**Kick-off: water-powered floor sweeper**

People who clean patios, paths and garage floors with a bare pressure-washer jet leave stripes and soak their legs. We want a hand-pushed brush head with its own detergent tank that plugs onto the washer's gun. Plan for 20,000 a year.

It must:

- run on domestic washers that give 6 to 8.5 litres a minute at up to 150 bar, with water at up to 50 °C;
- clean a strip at least 280 mm wide in one pass, with a head no wider than 380 mm, so that it passes between steps, walls and pots;
- afterwards drive the loosened dirt ahead over the floor, with the same tool and the gun held at the same slope, about 50 degrees to the floor;
- carry at least 0.2 litre of detergent, with a dose that the user can set down to nothing, and lose none while the water is off;
- weigh no more than 1 kg with the tank empty;
- stand a push of 60 N along the handle and 15 N m of levering on it, at full pressure;
- last 10,000 pulls of the trigger;
- come apart by hand, handle from head, for the cupboard.

The gun is given. Its maker's quick coupling takes a spigot with these features, measured from the tip: a seal for an 11 mm bore, a 22 mm collar from 15.5 to 18 mm, a 16 mm neck up to 23.5 mm, and a 22 mm land up to 33 mm with a key 5 mm wide.

We are an ordinary maker of garden and cleaning equipment. Between our own halls and regular suppliers we can have metal cast, pressed, machined, bent, welded and plated, and plastics and rubber moulded, extruded, blown or joined. Standard hardware, seals and spray parts come from catalogues.

**Design reasoning**

**What the washer and the hand do to it**

At 150 bar (15 N/mm²) the gun's 11 mm seal pushes with 95 mm² × 15 = 1,425 N. At 8.3 l/min the water leaves at about 173 m/s, so the jets lift the head with up to 0.138 kg/s × 173 = 24 N. The whole sweeper weighs only 9 N, so the hand must hold it down. The other cases are the 60 N push and the 15 N m of levering.

**Decisions**

1. **Three fixed fans, not a rotor.** A spinning arm for a 280 mm strip needs a high-pressure seal that turns fast. Tipped up to rinse, it would spray from more than 260 mm above the floor. With fixed 110 degree fans, two would have to stand 49 mm up to cover 280 mm, and their thin edges would only just meet. I take three at a pitch of 93 mm, 47.7 mm above the floor. Each is 2 × 47.7 × tan 55° = 136 mm wide, so they overlap by 43 mm. Turning each by 6 degrees keeps neighbours about 10 mm apart where they pass. Size 01 nozzles (0.39 l/min at 3 bar) pass 3 × 0.39 × √(150/3) = 8.3 l/min.

2. **Tip the whole head to rinse.** Separate forward nozzles would need a second set and a changeover valve at 150 bar. Instead the head tips back by 70 degrees on its two wheels. The jets then point 20 degrees below the horizontal and strike the floor about 260 mm ahead.

3. **A locking knuckle that carries the water.** The lance must stay at 50 degrees while the head tips, so the joint swings by the same 70 degrees. It locks at both ends, because on a free hinge the jets would lift the nose as soon as the hand stops pushing. A hose looped round the hinge would have to flex at 150 bar, so water runs through a hollow brass pivot, sealed at 10 mm. Pressure pushes the pivot out with 78.5 × 15 = 1,178 N, and a 3 mm wire clip in a groove holds it. The 7.5 mm lock pin stands 25 mm from the axis and takes 15 / 0.025 = 600 N. Three pegs in arc slots end the swing where a lock hole faces the pin.

4. **A steel-lined lance.** No core pin reaches some 220 mm through a slim moulded tube, so a 6 × 0.75 mm stainless liner holds the pressure, at 54 MPa. At 15 N m the liner alone would see about 1,030 MPa. PA6-GF30 is therefore moulded round it with four webs and 13 fins. The web in the bending plane is 29 mm deep at the knuckle end and sees about 44 MPa by itself. A turned brass tip fits the gun.

5. **The gun's spigot again at the head.** The neck plugs into a socket with the same spigot form. A 2.5 mm stainless plate catches behind the collar over about 61 mm², so the collar bears 1,425 / 61 = 23 MPa. A thumb pad moves the plate by 3.2 mm to free it. The neck's spigot is turned from brass and seals in the neck at 7.5 mm, where the water pushes with 44.2 × 15 = 663 N. Two 3 mm grooved pins in a groove of its shank hold that. The shank sits 23 mm deep, so 15 N m presses on the neck's nylon with 6 × 15,000 / (16 × 23²) = 11 MPa.

6. **The socket as a beam.** Two flange screws alone would have to take all the levering. Instead the socket's stem bears in a window of the hood, and its fork grips the spray bar 39 mm lower. The 15 N m becomes a couple of 385 N. Two 3 mm grooved pins hold the fork against the 663 N at the water joint.

7. **A moulded spray bar.** A metal tube would need every nozzle seat, lug and port brazed on; one PA6-GF30 moulding includes them. Its bore tapers from 6.7 mm at the ends to 5 mm in the middle, for two long cores. The openings that they leave are closed by plugs on 4 mm cross pins. The plain wall sees 19 to 22 MPa, and the thinner inlet port, 7.5 mm in 11.6 mm, about 37 MPa. The 3 mm hole from that port into the bore is still round, which can treble the wall's stress at its edge to 3 × 19 = 57 MPa, close to what wet nylon bears across its fibres. It must be milled oval before release, like the nozzles' throats.

8. **Detergent joins after the nozzles.** Fed into the pressure line, it would need a valve against 150 bar. Each fan instead sucks it in at its root, so tank and hoses see only millibars. A full tank stands about 73 mm over the jets, or 7 mbar, and the check valve opens at 10. A needle with a 3 mm pitch groove lifts by 2.25 mm in 270 degrees to set the dose.

9. **Hood, bristles and wheels.** The hood is PP with a 2.5 mm wall. A separate PP frame carries 156 tufts, so it can be tufted flat and then screwed on. The wheels are 41 mm across and run dry on 5 mm pins. A push along the lance meets the floor 145 / tan 50° = 122 mm ahead of the knuckle. That is inside the bristle ring, so the push alone does not make the nose dive.

**Making it, at 20,000 a year**

- Injection moulded PP: hood, bristle frame, wheels, tank halves, dosing knob. The tank halves are laser welded at a lap.
- Injection moulded PA6-GF30: spray bar, plugs, jet caps, socket, neck, lance. The bar's slanted inlet is drilled and reamed afterwards, and the neck is drilled for its spigot's pins.
- Moulded acetal: release button, pull knob, needle. Moulded TPE: filler cap.
- Metal: stamped latch plate, turned brass pivot, tip and neck spigot, sawn liner, bent clip, cold-headed lock pin, coiled springs.
- Bought: tufts, nozzles, pins, screws, two washers, inlet screen, 11 O-rings, 10 PTFE backup rings, check valve, hose cross and five 3 × 5 mm silicone hoses. There are no cables.

**Putting it together**

1. Seal the socket's nose and screw the socket to the hood.
2. Fit plugs, pins, nozzles and caps to the spray bar. Push the bar on from below, drive the fork's pins through the empty tank well, then screw the bar to the hood.
3. Weld the tank, fit needle and follower pin, seat the needle, press on knob and cap, and screw the tank in from below.
4. Push on the hoses.
5. Tuft the frame, lay in the wheels and fix it with eight screws.
6. Slide in the latch's spring and plate, then drive the keeper screw.
7. Solder pivot and tip on the liner and mould the lance over them. Push the spigot into the neck, drive its two pins, fit the lock pin, push in the pivot and snap in its clip.
8. Plug in the neck and proof-test at 225 bar with blanked nozzles.

For service, the inlet screen picks out at the gun end. The jet caps unscrew from below, through the open middle of the brush frame. Eight screws release the frame when its bristles are worn.

**Against the brief**

| Target | Verdict |
|---|---|
| 6 to 8.5 l/min, up to 150 bar | Missed by 0.2 l/min at the top end: at 150 bar the nozzles pass 8.3 of the largest washer's 8.5 l/min, and 7.9 if they run small, as catalogue nozzles vary by about 5%. Its own relief valve must take the rest, which you have yet to confirm for your washers; otherwise each nozzle must be bored for 0.43 l/min at 3 bar. The smallest washer reaches only 3 × (6/1.17)² = 79 bar |
| Strip of 280 mm | Met: the fans span 322 mm, of which 317 lies between the tufts |
| Head up to 380 mm wide | Met: 341 mm at the rim |
| Rinse ahead at the same slope | Met: lance at 50 degrees in both locked positions |
| 0.2 litre of detergent | Estimated at 0.23; to be tested by filling |
| Dose down to nothing | Met: the needle shuts on its seat |
| No loss with the water off | Met at the jets in both working positions: even filled to the neck's rim, the tank stands at most 83 mm over them, or 8 mbar, and the check valve opens at 10. Not met at the cap: a full tank stands above its vent when tipped, and may weep. The open vent must get a ball valve that shuts only when the head is tipped, and the user must shut the needle first: in a closed tank, 3 °C of sun adds 3 / 293 × 1,013 = 10 mbar, which opens the check valve. The ball valve's seal, the dose and a sun-warmed tank are then to be tested |
| 1 kg | Met as modelled, at 0.9 kg with the brass spigot; to be weighed with the cap's valve |
| 60 N push | Met for stability only with the head flat and the water off. At 150 bar the jets lift with up to 24 N, 70 mm behind the front bristles. That is 1.7 N m, nearly all that push and weight hold down, so the hand must steady the head. Tipped, the push meets the floor 68 mm behind the wheels, and the hand must hold about 3 N m against it, and 24 × cos 20° × 0.094 = 2.1 N m against the jets. The gun starts 0.35 m from the wheels, where 5.1 / 0.35 = 15 N across it is enough. Strength to be tested |
| 15 N m at full pressure | To be tested. The neck spigot's brass yields only at 170 / 88 = 1.9 times the stress that I estimate, see below |
| 50 °C and 10,000 pulls | To be tested with pulses on first mouldings, once the spray bar's inlet hole is oval |
| Apart by hand | Met: press and pull; the pad's spring asks about 10 N of the thumb |
| Fits the gun | To be tested on guns; the sizes follow the brief |

At the root of the neck spigot's collar I estimate up to 88 MPa with pressure and levering together. Wet filled nylon breaks at about 100 MPa along its fibres and 60 to 70 across them, so the fibre direction would decide. The spigot is therefore turned from half-hard brass, which yields at about 170 MPa or more. That adds about 60 g, and takes pins and an O-ring in the neck, as brass can't be spin welded. The latch also pulls off the axis and presses the spigot's tip to one side. Tip play is therefore held to 0.2 mm, to keep the O-ring squeezed. Finally, so light a head lifts if nobody holds it down. The gun's trigger must therefore spring shut when let go, to be checked on the given guns.

The model that follows doesn't have the cap's valve yet. Its ball, its cage and a seat that closes under a tipped tank have to be worked out first, and I won't release the sweeper without them.

design.py (build123d, millimetres) builds the pieces and their assembly, and ends with product, the parts list, where each made piece names the folder of its shop programs. Its other words: bodies: what moves as one, the first standing still; joins: how the copies of a body hold; joints: a tree, each at 0 in the pose drawn; after: joints that move first; holds_by: the pair that keeps a setting, or hand, or load; flexible: thin and springy; stops: copies that meet at the end of a range; rolls: how it runs on the floor; springs: their two ends; order: each copy with the way it comes from, and how far; show: about six seconds of the product at work; comes_out: pulls right out; along: threaded on before the wire is fixed; yearly: how many are made in a year; spec: the ratings, loads, sizes and flows of such a product; aside: pushed off its place meanwhile. Part 1 of 3:

FILE: design.py
"""Water-powered floor sweeper: a three-jet brush head with detergent tank for a domestic pressure washer."""
import functools
import math

from build123d import *


SUB = Mode.SUBTRACT
RIB_DRAFT = 0.6
WALL_DRAFT = 1.0
SHUT_OFF = 3  # the lean of a window's edge where the halves of a mould shut on each other
GATE_FLAT = 0.7  # a gate on a face that fits is sunk so far, for its vestige
RIB_SLOPE = math.tan(math.radians(RIB_DRAFT))
FAR = 250

# Knuckle. Socket, button, neck and lance are drawn about it: Z up the lance, Y to its rear.
KNUCKLE_Y, KNUCKLE_Z = 86, 145
LANCE_ANGLE = 50
SWING = 70
KNUCKLE = Location((0, KNUCKLE_Y, KNUCKLE_Z), (LANCE_ANGLE - 90, 0, 0))
BARREL_R = 18.5

# Thread-forming screws, 3.5 x 13
SCREW_SIZE = (3.5, 13, 6.6, 2.9)
PILOT_D, FILLED_PILOT_D, CLEAR_D, BOSS_D = 2.7, 3, 3.9, 7
WASHER_BORE, WASHER_D, WASHER_T = 4.3, 9, 0.8
# Grooved pins, ISO 8746, hold the end plugs, the socket's fork and the neck's spigot against the water's thrust
PLUG_PIN_D, PLUG_PIN_L, PLUG_PIN_RIDGE_D, PLUG_PIN_HEAD = 4, 20, 4.25, (7, 2.4)
FORK_PIN_D, FORK_PIN_L, FORK_PIN_RIDGE_D, FORK_PIN_HEAD = 3, 16, 3.2, (5.2, 1.8)

# Hood: the right half of its plan, from nose to tail
HOOD_WALL = 2.5
RIM_Z, BAND_Z, LEDGE_Z = 19, 39.5, 41
LEDGE, BAND_LEAN, CREASE_R, BLEND_R = 1.2, 0.4, 1.5, 1.2
HOOD_PLAN = [(0, -63), (83, -56.5), (105, -36), (153, -34), (170, -24), (170, 45.5), (153, 56), (105, 59), (101, 59.4), (0, 69)]
ARCH_Z, ARCH_INSET, ARCH_BLEND_R = 38, 1.4, 1.8
ARCH_CROWNS = [(0, 3, 85), (97, 2, 81.5), (106.5, 11, 76.5), (157, 11, 72.5), (166.5, 11, 64.5)]
# Tower and tank rows: z, front corner x and y, front y, side x, rear corner x and y, rear y
TOWER_FOOT = (38, 86, -40.5, -55, 93, 84.5, 55.5, 65)
TOWER_TOP = (95, 62.5, -15, -22.5, 69.5, 70, 50.5, 61)
TOWER_Z, TOWER_R = TOWER_TOP[0], 2.5
WELL_Z, WELL_INSET, WELL_LEAN = 70, 7.3, 0.9
PEDESTAL_X, PEDESTAL_FRONT, PEDESTAL_REAR = 25, 31.6, 59
SEAT_S, SEAT_T = -54, 3
WELL_OPENING_Y, APRON_Z, SILL_L, HOOD_RIB_T = 2, (104, 111.5), 7, 1.6
# Wheel fairings: plan, roof, and the line on which hood and fairings end below
FAIRING_PLAN = [(86, 30), (149.5, 30), (149.5, 112), (116, 112), (86, 52)]
FAIRING_Z, FAIRING_BEND_Y, FAIRING_BEND_R, FAIRING_EDGE_R = 52, 80, 30, (7, 3.5)
RIM_LINE = [(-FAR, RIM_Z), (83.5, RIM_Z), (91, 23.5), (104.5, 45), (FAR, 45)]

# Wheels
WHEEL_D, WHEEL_W, WHEEL_X, WHEEL_Y = 41, 22, 129, 82.5
WHEEL_Z = WHEEL_D / 2
WHEEL_WALL, HUB_D, HUB_W, WHEEL_RIBS = 2.5, 10, 23.4, 6
AXLE_D, AXLE_L, AXLE_PLAY, FORK_GAP = 5, 32, 0.3, 24

# Bristle frame and tufts
TUFT_INSET, TUFT_PITCH, TUFT_D = 9, 4.85, 4.6
TUFT_HOLE_D, TUFT_DEPTH = 3.2, 7
RAIL_W, RAIL_H, FRAME_T, FRAME_INSET = 6.4, 9, 2.5, 2.5
PILLAR_D, PILLAR_Z = 12.5, 44
PILLARS = [(s * x, y) for s in (-1, 1) for x, y in ((135, -18), (130, 40.5), (50, -42), (50, 47))]
ARM_W, ARM_Y, CRADLE_W, CRADLE_L, CRADLE_Z = 3.6, 49.5, 5.4, 10, (16, 22.8)

# O-rings, the room that they lie in, and the play of the plugs that carry them
CORD, CORD_ROOM, GROOVE_W, BACKUP_T = 1.8, 1.45, 2.5, 1.2
SMALL_CORD, SMALL_ROOM, SMALL_GROOVE_W, SMALL_BACKUP_T, STUB_L = 1.5, 1.2, 2.2, 1, 2.8
PLUG_PLAY, LEAD_IN, DRILL_POINT = 0.2, 0.5, 118

# Manifold, on the line of the neck
MANIFOLD_Z = 59
MANIFOLD_S = (MANIFOLD_Z - KNUCKLE_Z) / math.sin(math.radians(LANCE_ANGLE))
MANIFOLD_Y = KNUCKLE_Y + MANIFOLD_S * math.cos(math.radians(LANCE_ANGLE))
MANIFOLD_HALF, MANIFOLD_BORE, MANIFOLD_D = 116, (5, 6.7), (14, 15.5)
PORT_D = 7.5  # for the end plugs and the socket's nose
END_D, END_MOUTH_D, END_PORT_X, END_PIN_X = 17, 8.5, (99, 104), 109.5
NOZZLE_XS = (-93, 0, 93)
NOZZLE_BOSS_D, NOZZLE_DROP, NOZZLE_PORT_D, NOZZLE_PORT_L, THROAT = 14.5, 9.4, 6.5, 3.6, (1.6, 3.2)
LUG_X, LUG_YS, LUG_W, LUG_T, LUG_RIB, LUG_HOLE_D = 27.5, (-14, 20), 12, 3.5, (2.2, 9), 4.5
GATE_X, GATE_PAD_D = -17, 5
LUGS = [(x, y) for x in (-LUG_X, LUG_X) for y in LUG_YS]
# The manifold's inlet, and the two tabs beside it that the socket's fork grips: lengths from its axis up the line of the neck
INLET_D, INLET_L, INLET_PORT_END, INLET_BORE, INLET_SPOT = 11.6, 10.7, 7, 3, (7, 4)
TAB_T, TAB_X, TAB_TOP, TAB_HOLE_D = 4.6, (5.4, 14, 21), 20.5, 3.1
FORK_W, FORK_T, FORK_END, FORK_PIN_X, FORK_PIN_AT = 24.4, 13, 10.9, 8.8, 15.7

# Nozzle, and the cap that holds it: heights from the face of the manifold's boss
NOZZLE_FLANGE_D, NOZZLE_FLANGE_T, NOZZLE_FLATS, NOZZLE_NOSE_D, NOZZLE_NOSE_Z = 9, 1.5, 7, 4.6, -2.7
NOZZLE_BORE, ORIFICE_D, ORIFICE_Z, NOTCH_ANGLE, FAN_ANGLE, FAN_TURN = 2, 0.65, -1.9, 50, 110, 6
JET_PLAN, JET_T, JET_SCREWS = [(13, 4), (-2.5, 14), (-10, 14)], 4.5, [(-5.5, 10), (5.5, -10)]
JET_SKIRT, JET_SLOT_W, JET_ROOM_D = (23, 5.2, 7.5), 1.6, 5.2
JET_PORT_D, JET_PORT_Z, JET_BARB_Y = 1.2, -3.4, -14

# The maker's quick-coupling spigot, on neck and lance alike: lengths from its tip
SEAL_D, LIP_D, COLLAR_D, SHANK_D = 11, 10.1, 22, 16
TIP_D, SPIGOT_ROOM = SEAL_D - PLUG_PLAY, 1.35
SPIGOT_SEAL, SPIGOT_CONE, SPIGOT_COLLAR, SPIGOT_LAND, SPIGOT_L = (1.8, 5.5), 9, (15.5, 18), 23.5, 33
RAMP_ANGLE, RAMP_D, KEY_W, KEY_R, KEY_L = 35, 14.6, 5, 13.2, 7.5
KEY_POCKETS, KEY_POCKET, KEY_WEB = 2, (2, 1.6), 1.5  # in the lance's key

# Socket
SOCKET_TOP, SOCKET_D, SOCKET_TUBE_D, RING_T = -27, 40, 29, 2.5
SOCKET_PLAY, SOCKET_FLOOR, SOCKET_SEAL, SOCKET_MOAT_R = 0.2, -50.8, (-52.3, -61), (8.2, 7.4)
STEM_D, STEM_BORE, STEM_RIB, PILOT_T = (19.6, 13), (4.6, 3.3), 2.5, 20
WINDOW_X, WINDOW_Y = FORK_W / 2 + PLUG_PLAY, (PILOT_T + PLUG_PLAY) / 2
FLANGE_X, FLANGE_FRONT, FLANGE_T = 24, -22, 3
CHEEK_T, CHEEK_TOP = 2.3, -38.5
HOUSING_W, HOUSING_FRONT, HOUSING_FLOOR = 36.5, -21.5, -4
SPINE_T, SLEEVE_WALL = 2.5, 4.2
SOCKET_SCREW_X, SOCKET_SCREW_DEPTH = 17.5, 10.5

# Release button, on a steel latch plate
PAD_W, PAD_H, PAD_R, PAD_Z, PAD_FACE, PAD_T, PAD_GAP = 31, 16, 4, -38.2, -23, 3, 0.35
PAD_RINGS, PAD_RING_DEPTH = (7, 12), 0.2
LATCH_Z, LATCH_T, LATCH_W, LATCH_PLAY, LATCH_TRAVEL, LATCH_WINDOW_D, LATCH_BEVEL = -40.5, 2.5, 29, 0.15, 3.2, 22.6, (0.7, 80)
DOVETAIL_W, DOVETAIL_Y, DOVETAIL_COVER = (12, 15), (-18, -21.7), 1.4
PAD_LUG_X, PAD_LUG = -13, (3.2, 2.2)
LATCH_SPRING_Y, LATCH_SPRING = (13, 21.6), dict(wire=0.5, outer=4, active_coils=6, free_length=10)
KEEPER_SIZE, KEEPER_PILOT_D, KEEPER_AT, KEEPER_Z = (2.2, 13, 4.2, 1.8), 1.9, (11.5, -14.2), -29.3

# Neck
NECK_D, NECK_DOME, NECK_TIP = 24, -11, SOCKET_TOP - SPIGOT_L
SPIGOT_BORE, NECK_PORT, SHANK_PLAY = (5, 3.3), (2.2, 4.4), 0.1
# The joint of neck and spigot: the tip of the spigot's stub, the shoulder below it, the moat round its port (radii and depth), and the two pins
NECK_STUB, NECK_SHOULDER, NECK_MOAT = -8.2, -12.6, (6, 7.6, 2.4)
NECK_PIN_S, NECK_PIN_SEAT = -22, 9
BARREL_X = (-16.7, -14.1, -10.9, -8.3)  # the faces of the two flanges, with the clip between them
EAR_X, EAR_R, HEAD_D = (6.2, 9.2), 9.5, 20.5
INNER_EAR_R, INNER_EAR_T, INNER_EAR_RISE = 10, 4.5, (13, 19)  # it carries the lock's load, and thickens toward the pin between these heights
JOURNAL_D, JOURNAL_WALL, HEAD_BORE, HEAD_BORE_END = 16, 5, 10, 5.4
GUSSET_T, GUSSET_X = 4, -16
PEGS, PEG_D, PEG_H, PEG_R, PEG_ANGLE, PEG_PLAY = 3, 5.5, 2.3, 13.8, 60, 0.4
KNUCKLE_WIRE, KNUCKLE_BOW_R, KNUCKLE_CORNER_R, KNUCKLE_CLIP_R = 3, 17, 4.5, 7.5
CLIP_PLAY, CLIP_KINK_Y, CLIP_KINK_R, CLIP_KINK, CLIP_FLARE, CLIP_GROOVE_D, CLIP_WINDOW = 0.1, 10.6, 6, 18, 28, 10.7, 3.9

# Lock pin and pull knob
LOCK_R, LOCK_ANGLE, LOCK_TRAVEL, LOCK_PLAY, LOCK_HOLE_PLAY = 25, 25, 5.5, 0.25, 0.4
LOCK_NOSE_D, LOCK_SHANK_D, LOCK_TAIL_D, LOCK_TAPER, LOCK_TAPER_L = 7.5, 5.5, 4.5, 15, 2.2
LOCK_X = (-22, -7.5, EAR_X[0] - LOCK_TRAVEL, 16.5)  # tip, end of the nose, end of the shank, end of the tail
LOCK_SPRING = dict(wire=0.7, outer=7.3, active_coils=6, free_length=19)
PULL_D, PULL_HUB_D, PULL_HUB_L, PULL_L, PULL_RIM, PULL_DISH = 38, 9.5, 5.5, 12.5, 3, 2.5

# Lance, from the knuckle's axis
LANCE_X, LANCE_L, LANCE_TUBE_D = -27.5, 225.5, 11
FINS, FIN_FIRST, FIN_PITCH, FIN_T, FIN_HALF = 13, -1.5, 16, 2.6, (15, 22.5)
FIN_CORNER, FIN_FRONT_R, FIN_REAR_ROUND = 0.92, 8.5, 0.86
WEB_T, WEB_END, ROOT_R = 2.6, -20, 1.2
SECTOR_X, SECTOR_R, SECTOR_EDGE = (6.4, 10.5), 35, -21
LINER_D, LINER_WALL, LINER_START, LINER_END = 6, 0.75, 2.6, LANCE_L - 1.5
TIP_L, TIP_ANCHORS, TIP_ANCHOR = 34, (14, 20), (0.8, 2.5)
PROP_BAYS, PROP_W, PROP_L = (3, 6, 9), 1.8, 4
SCREEN_D, SCREEN_L, SCREEN_T, SCREEN_RIM = (4.2, 2), 12, 0.15, (6.3, 1.2)
# Pivot, from the lance's axis
PIVOT_ROOT_D, PIVOT_ROOT, PIVOT_COLLAR, PIVOT_ANCHOR_D, PIVOT_COVER = 13, -5, (4.5, 7.5), 12, 2.3
PIVOT_SEAL, PIVOT_WAIST, PIVOT_WAIST_D, PIVOT_END = (20.5, 24.2), (25.5, 29.5), 7.3, 32
PIVOT_BORE, PIVOT_BORE_END, PIVOT_PORT_D, LINER_SEAT_D = 4, -2, 3, 6.05

# Tank
TANK_WALL, TANK_TOP_WALL, TANK_SEAM_Z, TANK_R = 2, 2.5, 96.5, 1.5
TANK_FOOT = (TANK_SEAM_Z, 61, -14, -21.5, 68.3, 69, 49.3, 59.8)
TANK_HEAD = (126, 50.5, -4.3, -8.8, 59.5, 62.5, 45.2, 54.5)
CROWN_AT, CROWN_SLOPE, CROWN_R = (-15, 111.8), 11, 330
NOTCH_X, NOTCH_Y = 26, 31.5
TUB_PLAY, TUB_FLANGE_INSET = 0.6, 0.3
# The seam is a lap, laser welded through the top's skirt. The tongue is moulded tight by its stock, and the skirt's edge stops on the flange
SKIRT_T, TONGUE_INSET, TONGUE_H, TONGUE_STOCK = 1.2, 3.5, 2, 0.1
TUNNEL_X, TUNNEL_CLEAR, TUNNEL_Z = 18.5, 11.5, 94.3
TANK_SCREWS, TANK_SCREW_DEPTH = [(-39, -2), (39, -2)], 12
FITTING_X, FITTING_Y = 46.5, 28  # the filler is on the right, the dosing knob on the left
FILLER_D, FILLER_SEAT_D, FILLER_SEAT_Z, FILLER_Z = 23, 28, 117, 129
CAP_D, CAP_H, CAP_LIFT, CAP_GRIP, CAP_DISH, VENT_D = 27, 11.2, 3.3, 0.3, 0.8, 1.2
FILLER_BEAD, FILLER_BEAD_Z = 0.2, 126.5
STRAP_T, STRAP_W, STRAP_L, GRIP_W, GRIP_L = 1.3, 6, 34, 12, 21
DIAL_D, DIAL_Z, DIAL_LEAN = 23.5, 121, 16
DIAL_WEDGE_R, DIAL_WEDGE, DIAL_SIGN_R, DIAL_SIGN, MARK_SIZE, MARK_H = (15, 15.8, 18), 36, 17.5, 53, (4, 1), 0.5  # angles to each side of the rear
KNOB_D, KNOB_TOP_D, KNOB_H, KNOB_BULGE, KNOB_GAP, KNOB_WALL, KNOB_TURN = 23, 16.6, 17.7, 0.6, 0.8, 2.2, 16
FLUTES, FLUTE_R, FLUTE_H, FLUTE_DEPTH, FLUTE_Z = 6, 14, 11, 0.9, 8.5
# Dosing valve
DOSE_TURN, NEEDLE_PITCH = 270, 3
CAM_D, CAM_Z, CAM_PLAY, CAM_ROOT_R, CAM_WIDTHS, CAM_OVERRUN = 8, (120, 129.5), 0.3, 2.45, (1.65, 2.15), 70
FOLLOWER_D, FOLLOWER_RIDGE_D, FOLLOWER_L, FOLLOWER_HEAD, FOLLOWER_SEAT_R, FOLLOWER_Z = 1.6, 1.7, 5, (2.8, 1), 7.7, 124.5
STOP_R, STOP_Z, STOP_ANGLE, STOP_SPARE = (6.55, 8.1), 127.6, 50, 20
GLAND_D, GLAND_Z, GLAND_BORE, GLAND_STEP = 12.5, (111, 128), 6.5, 119
NEEDLE_D, NEEDLE_TOP, NEEDLE_HEAD_D, NEEDLE_CORE_D, NEEDLE_SEAL_Z = 4.5, 136.5, 6.4, 2.5, 114.5
SPLINES, SPLINE_D, SPLINE_H, SPLINE_Z, KNOB_GRIP, KNOB_BEAD = 18, 6.2, 0.4, 133, 0.08, 0.1
CONE_ANGLE, CONE_Z, VALVE_SEAT_Z = 12, (66, 72), (68.5, 70)
CUP_D, CAGE_R, CAGE_PIN_D, CAGE_PINS, CAGE_Z, CUP_HOLE_D = 6.5, 5.3, 1.9, 11, (73, 79), 11.5
# Detergent hoses, their barbs, check valve and cross
HOSE_D, HOSE_BORE, HOSE_BEND_R = 5, 3, 9
BARB_D, BARB_BORE, BARB_L, BARB_BEAD, TAIL_Z = 3.4, 1.8, 6, 0.15, 64
CHECK_D, CHECK_L, CHECK_Y, CROSS_HUB, HOSE_FORK_X = 8, 10, 7, 5, 20
HOSE_Z = MANIFOLD_Z - NOZZLE_DROP + JET_PORT_Z
CROSS_Y = MANIFOLD_Y + JET_BARB_Y - BARB_L - HOSE_BEND_R
LONG_HOSE_Y = CROSS_Y - CROSS_HUB / 2 - BARB_L - HOSE_BEND_R


# Modelling aids


def lathe(profile, plane=Plane.XY, mode=Mode.ADD):
    """Revolves a profile of (radius, height) about the plane's normal."""
    with BuildSketch(Plane(plane.origin, plane.x_dir, -plane.y_dir)) as section:
        Polygon(*profile, align=None)
    revolve(section.sketch, Axis(plane.origin, plane.z_dir), mode=mode)


def rod(d, start, end, plane=Plane.XY, mode=Mode.ADD, draft=0.0):
    """A round feature along the plane's normal, d across at its start, which narrows by the draft toward its end."""
    lathe([(0, start), (d / 2, start), (d / 2 - abs(end - start) * math.tan(math.radians(draft)), end), (0, end)], plane, mode)


def upright(x, y):
    return Plane((x, y, 0), (1, 0, 0), (0, 0, 1))


def across(y, z):
    return Plane((0, y, z), (0, 1, 0), (1, 0, 0))


def rearward(x, z):
    return Plane((x, 0, z), (0, 0, 1), (0, 1, 0))


def profile_face(points, plane=Plane.XY, radius=0.0):
    with BuildSketch(plane) as sketch:
        Polygon(*points, align=None)
        if radius:
            fillet(sketch.vertices(), radius)
    return sketch.sketch


def block(x0, x1, y0, y1, z0, z1, draft=RIB_DRAFT, mode=Mode.ADD):
    """A rectangular feature that has its size at z0 and narrows by the draft toward z1."""
    base = profile_face([(x0, y0), (x1, y0), (x1, y1), (x0, y1)], Plane.XY.offset(z0))
    lean = abs(z1 - z0) * math.tan(math.radians(draft))
    tip = profile_face(inset([(x0, y0), (x1, y0), (x1, y1), (x0, y1)], lean), Plane.XY.offset(z1))
    loft([base, tip], ruled=True, mode=mode)


def inset(points, d):
    """An anticlockwise polygon with every side moved inward by d."""
    moved = []
    for a, b, c in zip(points[-1:] + points[:-1], points, points[1:] + points[:1]):
        u, v = (Vector(b) - Vector(a)).normalized(), (Vector(c) - Vector(b)).normalized()
        shift = Vector(-u.Y - v.Y, u.X + v.X) * (d / (1 + u.dot(v)))
        moved.append((b[0] + shift.X, b[1] + shift.Y))
    return moved


def both_sides(half):
    return half + [(-x, y) for x, y in reversed(half) if x]


def lozenge(low, high, ridge=0.0):
    """The section (Y, height) of a plate that is drawn along Y: thickest at the ridge, with draft toward both edges."""
    reach = 45
    fall = reach * RIB_SLOPE
    return [(ridge - reach, low + fall), (ridge, low), (ridge + reach, low + fall), (ridge + reach, high - fall), (ridge, high), (ridge - reach, high - fall)]


def drafted_plate(outline, low, high, normal="Z", ridge=0.0):
    """A plate of that outline between two heights along X or Z, whose faces have draft for a mould that opens along Y."""
    section = lozenge(low, high, ridge)
    with BuildPart() as plate:
        if normal == "Z":
            extrude(Plane.XY.offset(low - 1) * outline, high - low + 2, dir=(0, 0, 1))
            extrude(profile_face(section, Plane.YZ), FAR, both=True, mode=Mode.INTERSECT)
        else:
            extrude(Plane.YZ.offset(low - 1) * outline, high - low + 2, dir=(1, 0, 0))
            extrude(profile_face([(x, y) for y, x in section]), FAR, both=True, mode=Mode.INTERSECT)
    return plate.part


def behind(radius, angle):
    """(Y, Z) of a point round the knuckle, so many degrees behind the lance."""
    return radius * math.sin(math.radians(angle)), radius * math.cos(math.radians(angle))


def in_head(y, s):
    """(y, z) in the head of a point that is given about the knuckle."""
    point = (KNUCKLE * Pos(0, y, s)).position
    return point.Y, point.Z


def groove(r, depth, middle, width):
    """The four corners of a groove in a rising outside profile."""
    return [(r, middle - width / 2), (r - depth, middle - width / 2), (r - depth, middle + width / 2), (r, middle + width / 2)]


def point_length(d):
    return d / 2 / math.tan(math.radians(DRILL_POINT / 2))


def from_tip(points, tip, way):
    """Places a profile that is measured from a spigot's tip; way is the direction in which the tip points."""
    return [(r, tip - way * t) for r, t in points]


def stub_profile(port_d):
    """From its tip: the stub that carries a small O-ring and its backup ring in a port of that diameter, and the shoulder behind them."""
    r = port_d / 2 - SMALL_ROOM
    return [(r - 0.2, 0), (r, 0.3), (r, STUB_L), ((port_d - PLUG_PLAY) / 2, STUB_L)]


def barb_profile():
    """From its tip: a tail with a bead, for the detergent hose."""
    r = BARB_D / 2
    return [(r - 0.1, 0), (r + BARB_BEAD, 1.5), (r - 0.05, 2.2), (r, BARB_L)]


def oval_throat(sizes, plane, length):
    """A cross hole into a bore along X. Its long axis lies with the hoop stress, which so rises by half and not threefold."""
    with BuildSketch(plane) as oval:
        Ellipse(sizes[0] / 2, sizes[1] / 2)
    return Solid.extrude(oval.sketch.face(), plane.z_dir * length)


# Hood

HOOD_CORNERS = both_sides(HOOD_PLAN[:-2] + HOOD_PLAN[-1:])  # the arch next to the middle one ends on a straight side


def hood_outline(d, z, radius=0.0):
    return profile_face(inset(HOOD_CORNERS, d), Plane.XY.offset(z), radius)


def tower_outline(row, d=0.0, z=None, radius=TOWER_R):
    """Four bowed sides with rounded corners, d inside the row."""
    level, fx, fy, front, side, rx, ry, rear = row
    fx, fy, front, side, rx, ry, rear = fx - d, fy + d, front + d, side - d, rx - d, ry - d, rear - d
    with BuildSketch(Plane.XY.offset(level if z is None else z)) as sketch:
        with BuildLine():
            ThreePointArc((-fx, fy), (0, front), (fx, fy))
            ThreePointArc((fx, fy), (side, (fy + ry) / 2), (rx, ry))
            ThreePointArc((rx, ry), (0, rear), (-rx, ry))
            ThreePointArc((-rx, ry), (-side, (fy + ry) / 2), (-fx, fy))
        make_face()
        fillet(sketch.vertices(), radius)
    return sketch.sketch


def arches(wall):
    """The vault of the hood, through its nine cross arches."""
    feet = inset(both_sides(HOOD_PLAN), ARCH_INSET + wall)[: len(HOOD_PLAN)]
    ridge = [(x, z) for x, _, z in ARCH_CROWNS] + [(HOOD_PLAN[4][0], 0)]
    crowns = inset(both_sides(ridge)[::-1], wall)[::-1]
    wires = []
    for k, side in [(k, -1) for k in range(len(ARCH_CROWNS) - 1, 0, -1)] + [(k, 1) for k in range(len(ARCH_CROWNS))]:
        front, rear = ((side * x, y, ARCH_Z - wall) for x, y in (feet[k], feet[-1 - k]))
        crown = (side * crowns[k][0], ARCH_CROWNS[k][1], crowns[k][1])
        wires.append(Wire([Edge.make_three_point_arc(front, crown, rear), Edge.make_line(rear, front)]))
    return Solid.make_loft(wires, ruled=True)


def fairing(wall):
    """The right wheel fairing, before it is trimmed on the rim line."""
    roof, r = FAIRING_Z - wall, FAIRING_BEND_R - wall
    tail = (FAIRING_BEND_Y + r, roof - r)
    with BuildPart() as body:
        with BuildSketch(Plane.YZ):
            with BuildLine():
                Polyline(tail, (tail[0], 0), (0, 0), (0, roof), (FAIRING_BEND_Y, roof))
                RadiusArc((FAIRING_BEND_Y, roof), tail, r)
            make_face()
        extrude(amount=FAR)
        plan = profile_face(inset(FAIRING_PLAN[:2] + [(x, y + wall) for x, y in FAIRING_PLAN[2:4]] + FAIRING_PLAN[4:], wall), Plane.XY.offset(RIM_Z - 2))
        extrude(plan, FAIRING_Z, taper=WALL_DRAFT, mode=Mode.INTERSECT)
        for facing, radius in zip((lambda n: n.X > 0.99, lambda n: -0.95 < n.X < -0.8), FAIRING_EDGE_R):
            side = body.faces().filter_by(lambda f: facing(f.normal_at())).sort_by(SortBy.AREA)[-1]
            fillet(side.edges().filter_by(lambda e: e.center().Y > FAIRING_PLAN[4][1] + 3 and e.center().Z > RIM_Z + 5), radius - wall)
    return body.part


@functools.cache
def hood_body(wall):
    """Band, vault, tower and fairings as one solid, wall inside the hood's skin."""
    with BuildPart() as band:
        rows = [(wall - BAND_LEAN, RIM_Z - 2), *([(wall, BAND_Z - wall), (wall + LEDGE, LEDGE_Z - wall)] if wall else [(0, LEDGE_Z)])]
        loft([hood_outline(d, z, CREASE_R) for d, z in rows], ruled=True)
        if not wall:
            fillet(band.faces().sort_by(Axis.Z)[-1].edges(), BLEND_R)
    with BuildPart() as vault:
        add(arches(wall))
        if not wall:
            fillet(vault.edges().filter_by(GeomType.CIRCLE).filter_by(lambda e: abs(e.center().X) > ARCH_CROWNS[3][0] - 1), ARCH_BLEND_R)
    with BuildPart() as tower:
        loft([tower_outline(TOWER_FOOT, 1.1 * wall, TOWER_FOOT[0] - wall - 1), tower_outline(TOWER_TOP, 0.9 * wall, TOWER_Z - wall)], ruled=True)
        if not wall:
            fillet(tower.faces().sort_by(Axis.Z)[-1].edges(), BLEND_R)
    with BuildPart() as body:
        add([band.part, vault.part, tower.part])
        right = fairing(wall)
        add([right, right.mirror(Plane.YZ)])
    return body.part


def under_rim():
    return Solid.extrude(profile_face(RIM_LINE + [(FAR, -FAR), (-FAR, -FAR)], Plane.YZ.offset(-FAR)).face(), (2 * FAR, 0, 0))


def over_seat(drop):
    """All that lies over the socket's seat, which follows the draft of its flange."""
    section = [in_head(y, s - drop) for y, s in lozenge(SEAT_S, SEAT_S + 40)]
    return Solid.extrude(profile_face(section, Plane.YZ.offset(-FAR)).face(), (2 * FAR, 0, 0))


def pedestal(wall, z0, front, lean=SHUT_OFF):
    """The sloping pedestal that carries the socket behind the tank, wall inside its skin. Its front leans back from the well's floor."""
    with BuildPart() as body:
        block(wall - PEDESTAL_X - 0.5, PEDESTAL_X + 0.5 - wall, 0, PEDESTAL_REAR + 0.4 - wall, z0, 125)
        split(bisect_by=Plane((0, front, WELL_Z), (1, 0, 0), (0, 1, -math.tan(math.radians(lean)))))
        add(over_seat(wall and SEAT_T * wall / HOOD_WALL), mode=SUB)
    return body.part


def well(wall):
    """The tank's well in the tower, wall outside its face."""
    return Solid.make_loft([tower_outline(TOWER_TOP, WELL_INSET + WELL_LEAN - wall, WELL_Z - wall).wire(), tower_outline(TOWER_TOP, WELL_INSET - wall, TOWER_Z + (-1 if wall else 1)).wire()], ruled=True)


def hood_fittings():
    """Screw bosses, axle ribs, the hose's fork, and the webs that tie the tank's well and the manifold to the hood's walls"""
    with BuildPart() as fittings:
        for x, y in PILLARS:
            rod(BOSS_D, PILLAR_Z, TOWER_Z, upright(x, y), draft=-RIB_DRAFT)
            rod(PILOT_D, PILLAR_Z, TOWER_Z, upright(x, y), SUB, draft=0.1)
            lathe([(0, PILLAR_Z), (PILOT_D / 2 + LEAD_IN, PILLAR_Z), (0, PILLAR_Z + PILOT_D / 2 + LEAD_IN)], upright(x, y), SUB)
        for side in (-1, 1):
            for way in (-1, 1):
                x0, x1 = sorted(side * (WHEEL_X + way * reach) for reach in (FORK_GAP / 2 + 0.4, 36))
                block(x0, x1, WHEEL_Y - 1, WHEEL_Y + 1, WHEEL_Z + AXLE_D / 2, FAIRING_Z, -RIB_DRAFT)
        for x, y in LUGS:
            block(x - HOOD_RIB_T / 2, x + HOOD_RIB_T / 2, *sorted((MANIFOLD_Y + y, math.copysign(WHEEL_Y, y))), MANIFOLD_Z, TOWER_Z, -RIB_DRAFT)
        r = HOSE_D / 2
        block(HOSE_FORK_X - 0.6, HOSE_FORK_X + 0.6, LONG_HOSE_Y - r - 1.8, LONG_HOSE_Y + r + 1.8, HOSE_Z - 4, TOWER_Z, -RIB_DRAFT)
        with BuildSketch(Plane.YZ.offset(HOSE_FORK_X)):
            with Locations((LONG_HOSE_Y, HOSE_Z)):
                Polygon((-r, -5), (r, -5), (r - 0.3, 1), (1, r), (-1, r), (0.3 - r, 1), align=None)
        extrude(amount=2, both=True, mode=SUB)
        add(hood_body(HOOD_WALL / 2), mode=Mode.INTERSECT)
    return fittings.part


def seat_slots():
    """The slots for the socket's two screws; they stand upright, as the mould opens"""
    y = in_head(0, SEAT_S - SEAT_T / 2)[0]
    with BuildPart() as slots:
        with BuildSketch(Plane.XY.offset(TOWER_Z + 0.3)):
            with Locations((-SOCKET_SCREW_X, y), (SOCKET_SCREW_X, y)):
                SlotOverall(CLEAR_D + 1.2, CLEAR_D - 0.1, rotation=90)
        extrude(amount=30, taper=-RIB_DRAFT)
    return slots.part


def seat_window():
    """The window in the seat. The socket's pilot bears on its front and rear faces, and so passes the handle's moment on"""
    corners = [(-WINDOW_Y, SEAT_S + 1), (-WINDOW_Y, SEAT_S - SILL_L - 1), (WINDOW_Y, SEAT_S - SILL_L - 1), (WINDOW_Y, SEAT_S + 1)]
    return Solid.extrude(profile_face([in_head(*p) for p in corners], Plane.YZ.offset(-WINDOW_X)).face(), (2 * WINDOW_X, 0, 0))


def sill_front():
    """(y, z) of the top and the foot of the leaning face of the sill under the seat"""
    (y, z), top = in_head(WINDOW_Y, SEAT_S - SILL_L), TOWER_Z + 5
    return (y - (top - z + 1) * math.tan(math.radians(SHUT_OFF)), top), (y, z - 1)


def make_hood():
    floor = WELL_Z - HOOD_WALL
    sill_top, sill_foot = sill_front()
    with BuildPart() as hood:
        add(hood_body(0))
        add(hood_body(HOOD_WALL), mode=SUB)
        add(under_rim(), mode=SUB)
        add(hood_fittings())
        # Tank well, open to the rear for the socket's stem
        add(well(HOOD_WALL))
        add(well(0).cut(pedestal(0, floor, PEDESTAL_FRONT)), mode=SUB)
        add(pedestal(0, floor, PEDESTAL_FRONT).split(Plane.XY.offset(TOWER_Z - 1)))
        add(pedestal(HOOD_WALL, floor - 1, WELL_OPENING_Y, 0), mode=SUB)
        for x, y in TANK_SCREWS:
            rod(CLEAR_D, floor, WELL_Z, upright(x, y), SUB)
        rod(CUP_HOLE_D, floor, WELL_Z, upright(-FITTING_X, FITTING_Y), SUB)
        # The seat's window, with an apron before it and a sill behind it
        hollow = pedestal(HOOD_WALL, floor - 1, PEDESTAL_FRONT + HOOD_WALL).split(Plane.XY.offset(APRON_Z[1]), Keep.BOTTOM)
        apron = pedestal(0, floor, PEDESTAL_FRONT).cut(hollow)
        add(apron.split(Plane.XY.offset(APRON_Z[0])))
        with BuildSketch(Plane.YZ):
            Polygon(sill_foot, (PEDESTAL_REAR + 0.5, sill_foot[1]), (PEDESTAL_REAR + 0.5, TOWER_Z - 1), in_head(WINDOW_Y - 1, SEAT_S - 1), sill_top, align=None)
        extrude(amount=PEDESTAL_X - 1, both=True)
        add([seat_window(), seat_slots()], mode=SUB)
        # The manifold's bosses under the well
        for x, y in LUGS:
            y += MANIFOLD_Y
            rod(BOSS_D + 1, MANIFOLD_Z, floor + 1, upright(x, y), draft=-WALL_DRAFT)
            lathe([(0, MANIFOLD_Z), (PILOT_D / 2 + LEAD_IN, MANIFOLD_Z), (PILOT_D / 2 + 0.05, MANIFOLD_Z + LEAD_IN), (PILOT_D / 2 - 0.05, WELL_Z), (0, WELL_Z)], upright(x, y), SUB)
    return hood.part


# Running gear


def tuft_places():
    corners = inset(HOOD_CORNERS, TUFT_INSET)
    places = []
    for a, b in zip(corners, corners[1:] + corners[:1]):
        count = int(math.dist(a, b) / TUFT_PITCH)
        places += [(a[0] + (b[0] - a[0]) * k / count, a[1] + (b[1] - a[1]) * k / count) for k in range(count)]
    return places


FRAME_NOSE_Y = inset(HOOD_CORNERS, FRAME_INSET)[0][1] + GATE_FLAT


def make_bristle_frame():
    """Tufted rail inside the hood's band, with the pillars for its screws and a cradle for each end of the wheel pins"""
    outer, inner, lean = TUFT_INSET - RAIL_W / 2, TUFT_INSET + RAIL_W / 2, 0.15
    with BuildPart() as frame:
        extrude(hood_outline(FRAME_INSET, RIM_Z, CREASE_R), FRAME_T)
        split(bisect_by=rearward(0, 0).offset(FRAME_NOSE_Y))  # a flat on the nose keeps the gate off the hood
        loft([hood_outline(outer, RIM_Z + 1), hood_outline(outer + lean, RIM_Z + RAIL_H)], ruled=True)
        loft([hood_outline(inner, RIM_Z), hood_outline(inner - lean, RIM_Z + RAIL_H)], ruled=True, mode=SUB)
        for x, y in PILLARS:
            rod(PILLAR_D, RIM_Z, PILLAR_Z, upright(x, y), draft=WALL_DRAFT)
            rod(PILLAR_D - 4.2, RIM_Z, PILLAR_Z - FRAME_T, upright(x, y), SUB, WALL_DRAFT)
            rod(CLEAR_D, RIM_Z, PILLAR_Z, upright(x, y), SUB)
        for wheel in (-WHEEL_X, WHEEL_X):
            for way in (-1, 1):
                x = wheel + way * (FORK_GAP + CRADLE_W) / 2
                block(x - ARM_W / 2, x + ARM_W / 2, ARM_Y, WHEEL_Y - AXLE_D / 2 - 0.6, RIM_Z, RIM_Z + RAIL_H - 1)
                for z in CRADLE_Z:
                    block(x - CRADLE_W / 2, x + CRADLE_W / 2, WHEEL_Y - CRADLE_L / 2, WHEEL_Y + CRADLE_L / 2, RIM_Z, z)
            with BuildSketch(Plane.YZ.offset(wheel)):
                with Locations((WHEEL_Y, WHEEL_Z)):
                    Circle(AXLE_D / 2)
                    Polygon((-AXLE_D / 2, 0), (AXLE_D / 2, 0), (AXLE_D / 2 + 0.3, AXLE_D), (-AXLE_D / 2 - 0.3, AXLE_D), align=None)
            extrude(amount=AXLE_L / 2 + 0.2, both=True, mode=SUB)
        with Locations(*[(x, y, RIM_Z + TUFT_DEPTH / 2) for x, y in tuft_places()]):
            Cone(TUFT_HOLE_D / 2, TUFT_HOLE_D / 2 - TUFT_DEPTH * RIB_SLOPE, TUFT_DEPTH, mode=SUB)
    return frame.part


def make_tuft():
    root, r = TUFT_HOLE_D / 2 + 0.02, TUFT_D / 2
    with BuildPart() as tuft:
        lathe([(0, 0), (r - 0.5, 0), (r, 1), (r, RIM_Z - 3), (root, RIM_Z), (root - TUFT_DEPTH * RIB_SLOPE, RIM_Z + TUFT_DEPTH), (0, RIM_Z + TUFT_DEPTH)])
    return tuft.part


def make_wheel():
    r, half, lean = WHEEL_D / 2, WHEEL_W / 2, 0.2
    web, hub, bore = WHEEL_WALL / 2, HUB_D / 2, (AXLE_D + AXLE_PLAY) / 2
    side = [(r - lean, half - 0.8), (r - 1, half), (r - WHEEL_WALL + lean, half), (r - WHEEL_WALL, web), (hub, web), (hub - lean, HUB_W / 2), (bore + LEAD_IN, HUB_W / 2), (bore + 0.11, HUB_W / 2 - LEAD_IN)]
    with BuildPart() as wheel:
        lathe([(r, 0), *side, (bore, 0), *[(x, -z) for x, z in reversed(side)]])
        with BuildSketch() as ribs:
            with PolarLocations((hub + r - WHEEL_WALL) / 2, WHEEL_RIBS):
                Rectangle(r - WHEEL_WALL - hub + 2, 1.6)
        for way in (-1, 1):
            extrude(ribs.sketch, way * (half - 2), taper=RIB_DRAFT)
    return wheel.part


# Water path in the head

INLET_PLANE = Plane(Rot(LANCE_ANGLE - 90, 0, 0))


def on_inlet(y, t):
    """(y, z) about the manifold's axis of a point that is given about its inlet."""
    point = INLET_PLANE.from_local_coords((0, y, t))
    return point.Y, point.Z


def manifold_bore(side):
    """One half of the long bore, and the port of its end plug. The mouth is wider, so that the pin's holes can't cut the O-ring."""
    (small, large), (start, end), port, mouth = MANIFOLD_BORE, END_PORT_X, PORT_D / 2, END_MOUTH_D / 2
    steps = [(0, 0), (small / 2, 0), (large / 2, start), (port, start), (port, end), (mouth, end + 1.5), (mouth + 0.1, MANIFOLD_HALF - LEAD_IN), (mouth + LEAD_IN, MANIFOLD_HALF), (0, MANIFOLD_HALF)]
    with BuildPart() as bore:
        lathe([(r, side * x) for r, x in steps], Plane.YZ)
    return bore.part


def inlet_tabs():
    """Two tabs that lean with the inlet; they stand on the tube as gussets."""
    r, half, (inner, top, foot) = MANIFOLD_D[0] / 2, TAB_T / 2, TAB_X
    section = [on_inlet(y, t) for y, t in both_sides([(half + 0.3, 0), (half + 0.3, r + 1), (half, FORK_END - 0.3), (half, TAB_TOP - 1), (half - LEAD_IN, TAB_TOP)])]
    face = [(inner - 0.3, 0), (foot, 0), (foot, r + 0.3), (top, TAB_TOP), (inner + 0.3, TAB_TOP)]
    with BuildPart() as tabs:
        extrude(profile_face(section, Plane.YZ), foot, dir=(1, 0, 0))
        extrude(profile_face(face, Plane((0, 0, 0), (1, 0, 0), -INLET_PLANE.y_dir)), MANIFOLD_D[0], both=True, mode=Mode.INTERSECT)
        mirror(about=Plane.YZ)
    return tabs.part


def manifold_body():
    """The manifold as it is moulded."""
    middle, end = (d / 2 for d in MANIFOLD_D)
    (front, rear), (rib_t, rib_h) = LUG_YS, LUG_RIB
    port, floor = NOZZLE_PORT_D / 2, NOZZLE_PORT_L - NOZZLE_DROP
    with BuildPart() as manifold:
        half = [(0, MANIFOLD_HALF), (END_D / 2, MANIFOLD_HALF), (END_D / 2, END_PORT_X[1]), (end, END_PORT_X[0] - 1)]
        lathe([*half, (middle, 0), *[(r, -x) for r, x in reversed(half)]], Plane.YZ)
        lathe([(0, 0), (INLET_D / 2, 0), (INLET_D / 2, INLET_L), (INLET_SPOT[0] / 2, INLET_L), (0, INLET_L - INLET_SPOT[1])], INLET_PLANE)
        add(inlet_tabs())
        rod(GATE_PAD_D, 0, -NOZZLE_DROP, upright(GATE_X, 0), draft=WALL_DRAFT)
        # Two ribbed arms for the screws to the hood
        for x in (-LUG_X, LUG_X):
            block(x - LUG_W / 2, x + LUG_W / 2, front - 4.5, rear + 4.5, 0, -LUG_T, WALL_DRAFT)
            for rib in (x - (LUG_W - rib_t) / 2 + 0.1, x + (LUG_W - rib_t) / 2 - 0.1):
                with BuildPart(mode=Mode.PRIVATE) as keel:
                    block(rib - rib_t / 2, rib + rib_t / 2, front - 4, rear + 4, -1, -rib_h - 1, WALL_DRAFT)
                    extrude(profile_face([(front - 3, 0), (front - 3, -LUG_T), (-middle / 2, -rib_h), (middle, -rib_h), (rear + 3, -LUG_T), (rear + 3, 0)], Plane.YZ), FAR, both=True, mode=Mode.INTERSECT)
                add(keel.part)
        for x, y in LUGS:
            rod(LUG_HOLE_D, 0, -LUG_T, upright(x, y), SUB, -WALL_DRAFT)
        # A boss for each nozzle, between the two for its cap's screws
        for x in NOZZLE_XS:
            rod(NOZZLE_BOSS_D, -2, -NOZZLE_DROP, upright(x, 0), draft=WALL_DRAFT)
            rod(NOZZLE_BOSS_D, -2, 0, upright(x, 0), draft=-WALL_DRAFT)
            for dx, y in JET_SCREWS:
                rod(BOSS_D + 0.4, 0, -NOZZLE_DROP, upright(x + dx, y), draft=WALL_DRAFT)
                block(*sorted((x + 0.45 * dx, x + 1.05 * dx)), *sorted((0.3 * y, 0.85 * y)), 0, -NOZZLE_DROP, WALL_DRAFT)
                lathe([(0, -NOZZLE_DROP), (FILLED_PILOT_D / 2 + 0.3, -NOZZLE_DROP), (FILLED_PILOT_D / 2, LEAD_IN - NOZZLE_DROP), (FILLED_PILOT_D / 2 - 0.1, 0), (0, 0)], upright(x + dx, y), SUB)
            lathe([(0, -NOZZLE_DROP), (port + 0.2, -NOZZLE_DROP), (port, LEAD_IN - NOZZLE_DROP), (port, floor - 0.4), (port - 0.4, floor), (0, floor)], upright(x, 0), SUB)
            add(oval_throat(THROAT, upright(x, 0).offset(floor), -floor), mode=SUB)
        for side in (-1, 1):
            pin = upright(side * END_PIN_X, 0)
            rod(PLUG_PIN_HEAD[0] + 1, 0, END_D / 2, pin, draft=WALL_DRAFT)
            for way in (-1, 1):
                rod(PLUG_PIN_D + 0.05, way * END_D / 2, 0, pin, SUB, RIB_DRAFT)
        add([manifold_bore(-1), manifold_bore(1)], mode=SUB)
    return manifold.part


TAB_HOLES = [Plane(INLET_PLANE.location * rearward(x, FORK_PIN_AT).location) for x in (-FORK_PIN_X, FORK_PIN_X)]
PORT_MOUTH_D = PORT_D + 0.6


def make_manifold():
    """The inlet and the holes in the tabs stand aslant to the mould's pull and slides: they are drilled and reamed in a jig"""
    port, bore = PORT_D / 2, INLET_BORE / 2
    floor = INLET_PORT_END - point_length(PORT_D - INLET_BORE)
    with BuildPart() as manifold:
        add(manifold_body())
        lathe([(0, INLET_L), (PORT_MOUTH_D / 2, INLET_L), (port, INLET_L - PORT_MOUTH_D / 2 + port), (port, INLET_PORT_END), (bore, floor), (bore, 0), (0, 0)], INLET_PLANE, SUB)
        for hole in TAB_HOLES:
            rod(TAB_HOLE_D, -TAB_T / 2, TAB_T / 2, hole, SUB)
    return manifold.part


END_PLUG_X = END_PORT_X[0] + 0.1
SADDLE_D = PLUG_PIN_RIDGE_D + 0.05


def make_end_plug():
    """From its tip, which points into the bore; a cross pin lies in the saddle in its back."""
    land, body = (PORT_D - PLUG_PLAY) / 2, (END_MOUTH_D - PLUG_PLAY) / 2
    step, saddle, pin = END_PORT_X[1] - END_PLUG_X, END_PIN_X - END_PLUG_X, SADDLE_D / 2
    with BuildPart() as plug:
        lathe([(0, 5.5), (1.3, 5.5), (1.4, 0), *stub_profile(PORT_D), (land, step + 0.2), (body, step + 1.7), (body, saddle - 2.5), (body - 0.1, saddle), (0, saddle)])
        rod(2 * pin, -body, body, rearward(0, saddle), SUB)
    return plug.part


NOZZLE_TIP = NOZZLE_PORT_L - 0.2


def make_nozzle():
    """Flat-fan insert: the V-notch across its orifice spreads the jet along X."""
    flange, nose, bore, orifice = NOZZLE_FLANGE_D / 2, NOZZLE_NOSE_D / 2, NOZZLE_BORE / 2, ORIFICE_D / 2
    notch = (ORIFICE_Z - NOZZLE_NOSE_Z) * math.tan(math.radians(NOTCH_ANGLE / 2))
    outside = [*from_tip(stub_profile(NOZZLE_PORT_D), NOZZLE_TIP, 1), ((NOZZLE_PORT_D - PLUG_PLAY) / 2, 0), (flange, 0), (flange, -NOZZLE_FLANGE_T), (nose, -NOZZLE_FLANGE_T), (nose, NOZZLE_NOSE_Z)]
    with BuildPart() as nozzle:
        lathe([*outside, (orifice, NOZZLE_NOSE_Z), (orifice, ORIFICE_Z + 0.3), (bore, ORIFICE_Z + 1), (bore, NOZZLE_TIP)])
        with BuildSketch():
            Rectangle(2 * NOZZLE_FLANGE_D, NOZZLE_FLATS)
        extrude(amount=NOZZLE_PORT_L, both=True, mode=Mode.INTERSECT)
        extrude(profile_face([(-notch, NOZZLE_NOSE_Z), (notch, NOZZLE_NOSE_Z), (0, ORIFICE_Z)], Plane.YZ), nose, both=True, mode=SUB)
    return nozzle.part


FAN_PLANE = Plane.XY.rotated((0, 0, FAN_TURN))  # the fans are turned, so that neighbours pass each other
JET_BARB_END = JET_BARB_Y - BARB_L


def jet_port():
    return [(0, JET_BARB_END), (BARB_BORE / 2, JET_BARB_END), (BARB_BORE / 2 - 0.13, -JET_ROOM_D), (JET_PORT_D / 2, 0.3 - JET_ROOM_D), (JET_PORT_D / 2, 0.2 - JET_ROOM_D / 2), (0, 0.2 - JET_ROOM_D / 2)]

def make_jet_cap():
    """Holds the nozzle and sets its fan. The fan fills the slot below it, and so sucks detergent from the port beside its root."""
    length, width, height = JET_SKIRT
    flare = (height + ORIFICE_Z) * math.tan(math.radians(FAN_ANGLE / 2 + 4))
    with BuildPart() as cap:
        plan = profile_face(JET_PLAN + [(-x, -y) for x, y in JET_PLAN], Plane.XY.offset(JET_PORT_Z), 3)
        extrude(plan, -JET_PORT_Z, taper=WALL_DRAFT)
        extrude(plan, -JET_T - JET_PORT_Z, taper=WALL_DRAFT)
        with BuildSketch(FAN_PLANE.offset(-JET_T)):
            RectangleRounded(length, width, 2)
        extrude(amount=JET_T - height, taper=WALL_DRAFT)
        lathe([(0, JET_BARB_END), *from_tip(barb_profile(), JET_BARB_END, -1), (BARB_D / 2 + 0.3, JET_BARB_Y), (BARB_D / 2 + 0.3, -2), (0, -2)], rearward(0, JET_PORT_Z))
        with BuildSketch(FAN_PLANE):
            Circle(NOZZLE_FLANGE_D / 2 + 0.1)
            Rectangle(2 * NOZZLE_FLANGE_D, NOZZLE_FLATS + 0.1, mode=Mode.INTERSECT)
        extrude(amount=-NOZZLE_FLANGE_T, mode=SUB)
        rod(JET_ROOM_D, -NOZZLE_FLANGE_T, -JET_T, mode=SUB, draft=WALL_DRAFT)
        slot = profile_face([(-flare, -height), (flare, -height), (0, ORIFICE_Z)], Plane((0, 0, 0), FAN_PLANE.x_dir, -FAN_PLANE.y_dir))
        extrude(slot, JET_SLOT_W / 2, both=True, mode=SUB)
        lathe(jet_port(), rearward(0, JET_PORT_Z), SUB)
        for x, y in JET_SCREWS:
            rod(CLEAR_D + 0.1, 0, -JET_T, upright(x, y), SUB, RIB_DRAFT)
    return cap.part


# Quick coupling. The spigot bears on its land, its collar and its tip, which so keeps its seal in the middle of the bore.

LATCH_TAIL = LATCH_W / 2
LATCH_WINDOW_Y = SHANK_D / 2 + 0.1 - LATCH_WINDOW_D / 2
SPIGOT_RING = SPIGOT_SEAL[0] + GROOVE_W / 2
RAMP_START = SPIGOT_COLLAR[0] - (COLLAR_D - RAMP_D) / 2 / math.tan(math.radians(RAMP_ANGLE))
TIP_PROFILE = [(LIP_D / 2 - 0.4, 0), (LIP_D / 2, 0.8), (LIP_D / 2, SPIGOT_SEAL[0]), *[(SEAL_D / 2 - SPIGOT_ROOM, t) for t in SPIGOT_SEAL], (TIP_D / 2, SPIGOT_SEAL[1])]
COLLAR_PROFILE = [(TIP_D / 2, SPIGOT_CONE), (RAMP_D / 2, RAMP_START), *[(COLLAR_D / 2, t) for t in SPIGOT_COLLAR], (SHANK_D / 2, SPIGOT_COLLAR[1])]
LAND_PROFILE = [(SHANK_D / 2 + LEAD_IN, SPIGOT_LAND), (COLLAR_D / 2 - LEAD_IN, SPIGOT_LAND), (COLLAR_D / 2, SPIGOT_LAND + LEAD_IN), (COLLAR_D / 2, SPIGOT_L)]


def spigot_key(root, way, side):
    """The key on a spigot's land, which steers the head. It runs from its root toward the tip; side is its direction along Y."""
    with BuildPart() as key:
        with BuildSketch(rearward(0, root + way * KEY_L / 2).offset(side * (COLLAR_D / 2 - 1))):
            Rectangle(KEY_L, KEY_W)
        extrude(amount=side * (KEY_R - COLLAR_D / 2 + 1), taper=WALL_DRAFT)
    return key.part


def latch_way():
    """The way in which the latch plate slides: it narrows and thins toward its tail, for its draft."""
    tail, front = LATCH_TRAVEL - LATCH_PLAY, PAD_FACE + PAD_T / 2
    r, end, thin = LATCH_W / 2 + LATCH_PLAY, LATCH_TAIL + LATCH_TRAVEL + 1, LATCH_T / 2 + LATCH_PLAY / 2
    wide, thick = r + (tail - front) * RIB_SLOPE, thin + (end - front) * RIB_SLOPE
    with BuildPart() as way:
        with BuildSketch(Plane.XY.offset(LATCH_Z)):
            with BuildLine():
                Polyline((-r, tail), (-wide, front), (wide, front), (r, tail))
                ThreePointArc((r, tail), (0, tail + r), (-r, tail))
            make_face()
        extrude(amount=LATCH_T, both=True)
        extrude(profile_face([(front, LATCH_Z - thick), (end, LATCH_Z - thin), (end, LATCH_Z + thin), (front, LATCH_Z + thick)], Plane.YZ), FAR, both=True, mode=Mode.INTERSECT)
    return way.part


def pad_outline(grow, y, z=PAD_Z):
    with BuildSketch(Plane((0, y, z), (1, 0, 0), (0, -1, 0))) as sketch:
        RectangleRounded(PAD_W + 2 * grow, PAD_H + 2 * grow, PAD_R + grow)
    return sketch.sketch


def button_room():
    """The button's pocket, the latch's way and the spring's seat."""
    with BuildPart() as room:
        loft([pad_outline(PAD_GAP, HOUSING_FRONT - 1), pad_outline(PAD_GAP - 0.2, HOUSING_FLOOR)], ruled=True)
        rod(SOCKET_TUBE_D, SEAT_S, SOCKET_TOP, mode=SUB)
        with BuildSketch(Plane.XZ):  # leaves a boss for the keeper screw
            with Locations((KEEPER_AT[0], LATCH_Z)):
                Rectangle(2.3 * KEEPER_SIZE[0], SOCKET_TOP - LATCH_Z, align=(Align.CENTER, Align.MIN))
        extrude(amount=KEEPER_SIZE[0] - KEEPER_AT[1], taper=RIB_DRAFT, mode=SUB)
        add(latch_way())
        rod(LATCH_SPRING["outer"] + 1, -SOCKET_TUBE_D / 2, LATCH_SPRING_Y[1], rearward(0, LATCH_Z), draft=0.5)
    return room.part


FORK_S = MANIFOLD_S + FORK_END
NOSE_END = MANIFOLD_S + INLET_PORT_END - 0.2


def socket_bore():
    guide, seal, (start, end) = (COLLAR_D + SOCKET_PLAY) / 2, SEAL_D / 2, SOCKET_SEAL
    mouth = [(0, SOCKET_TOP), (guide + LEAD_IN, SOCKET_TOP), (guide, SOCKET_TOP - LEAD_IN), (guide, SOCKET_FLOOR)]
    moat = zip(SOCKET_MOAT_R, (start + 0.4, start + 1.2))  # it cores out the floor round the seal's bore
    return [*mouth, *moat, (seal + 0.7, start + 1.2), (seal, start), (seal, end), (STEM_BORE[0] / 2, end - 3), (STEM_BORE[1] / 2, NOSE_END), (0, NOSE_END)]


def keeper_hole():
    _, length, head_d, _ = KEEPER_SIZE
    seat, pilot, end = head_d / 2 + 0.2, KEEPER_PILOT_D / 2, KEEPER_Z - length - 0.7
    return [(0, SOCKET_TOP), (seat, SOCKET_TOP), (seat, KEEPER_Z), (pilot, KEEPER_Z), (pilot, end), (0, end)]


def socket_stem():
    """A beam round the water passage, from the pilot in the hood's window to the fork on the manifold's tabs"""
    wide, slim = (d / 2 for d in STEM_D)
    pilot, fork, side = PILOT_T / 2, FORK_T / 2, FORK_W / 2
    top, foot, crotch = SEAT_S + 1, SEAT_S - SILL_L, MANIFOLD_S + TAB_TOP + 0.5
    shoulder, slot = crotch + STEM_RIB + 0.5, (TAB_T + PLUG_PLAY) / 2
    with BuildPart() as stem:
        nose = [((PORT_D - PLUG_PLAY) / 2, shoulder), *from_tip(stub_profile(PORT_D), NOSE_END, -1)[::-1], (0, NOSE_END)]
        lathe([(0, top), (wide, top), (wide, SOCKET_SEAL[1] - 1), (slim, SOCKET_SEAL[1] - 5), (slim - 0.2, shoulder), *nose])
        flanks = profile_face(both_sides([(fork - 0.1, shoulder - 1), (pilot, foot), (pilot, top)]))
        add([drafted_plate(flanks, x, x + STEM_RIB, "X") for x in (-side, side - STEM_RIB)])
        extrude(profile_face(both_sides([(side - 1, shoulder - 1), (side - 1, top)]), Plane.XZ), STEM_RIB / 2, both=True)
        add(drafted_plate(profile_face(both_sides([(0, SEAT_S - SEAT_T + 0.8), (pilot, SEAT_S - SEAT_T + 1), (pilot, top)])), -side, side, "X"))
        add(drafted_plate(profile_face(both_sides([(fork - LEAD_IN, FORK_S), (fork, FORK_S + LEAD_IN), (fork, shoulder), (0, shoulder + 0.1)])), -side, side, "X"))
        mouth = profile_face(both_sides([(slot + LEAD_IN, FORK_S), (slot, FORK_S + LEAD_IN), (slot, crotch)]), Plane.YZ)
        for way in (-1, 1):
            add(Solid.extrude(mouth.face().moved(Pos(way * (TAB_X[0] - 0.5), 0, 0)), (way * side, 0, 0)), mode=SUB)
            for cheek in (-fork, fork):
                rod(FORK_PIN_D - 0.1, 0, cheek, rearward(way * FORK_PIN_X, MANIFOLD_S + FORK_PIN_AT), SUB, -RIB_DRAFT)
    return stem.part
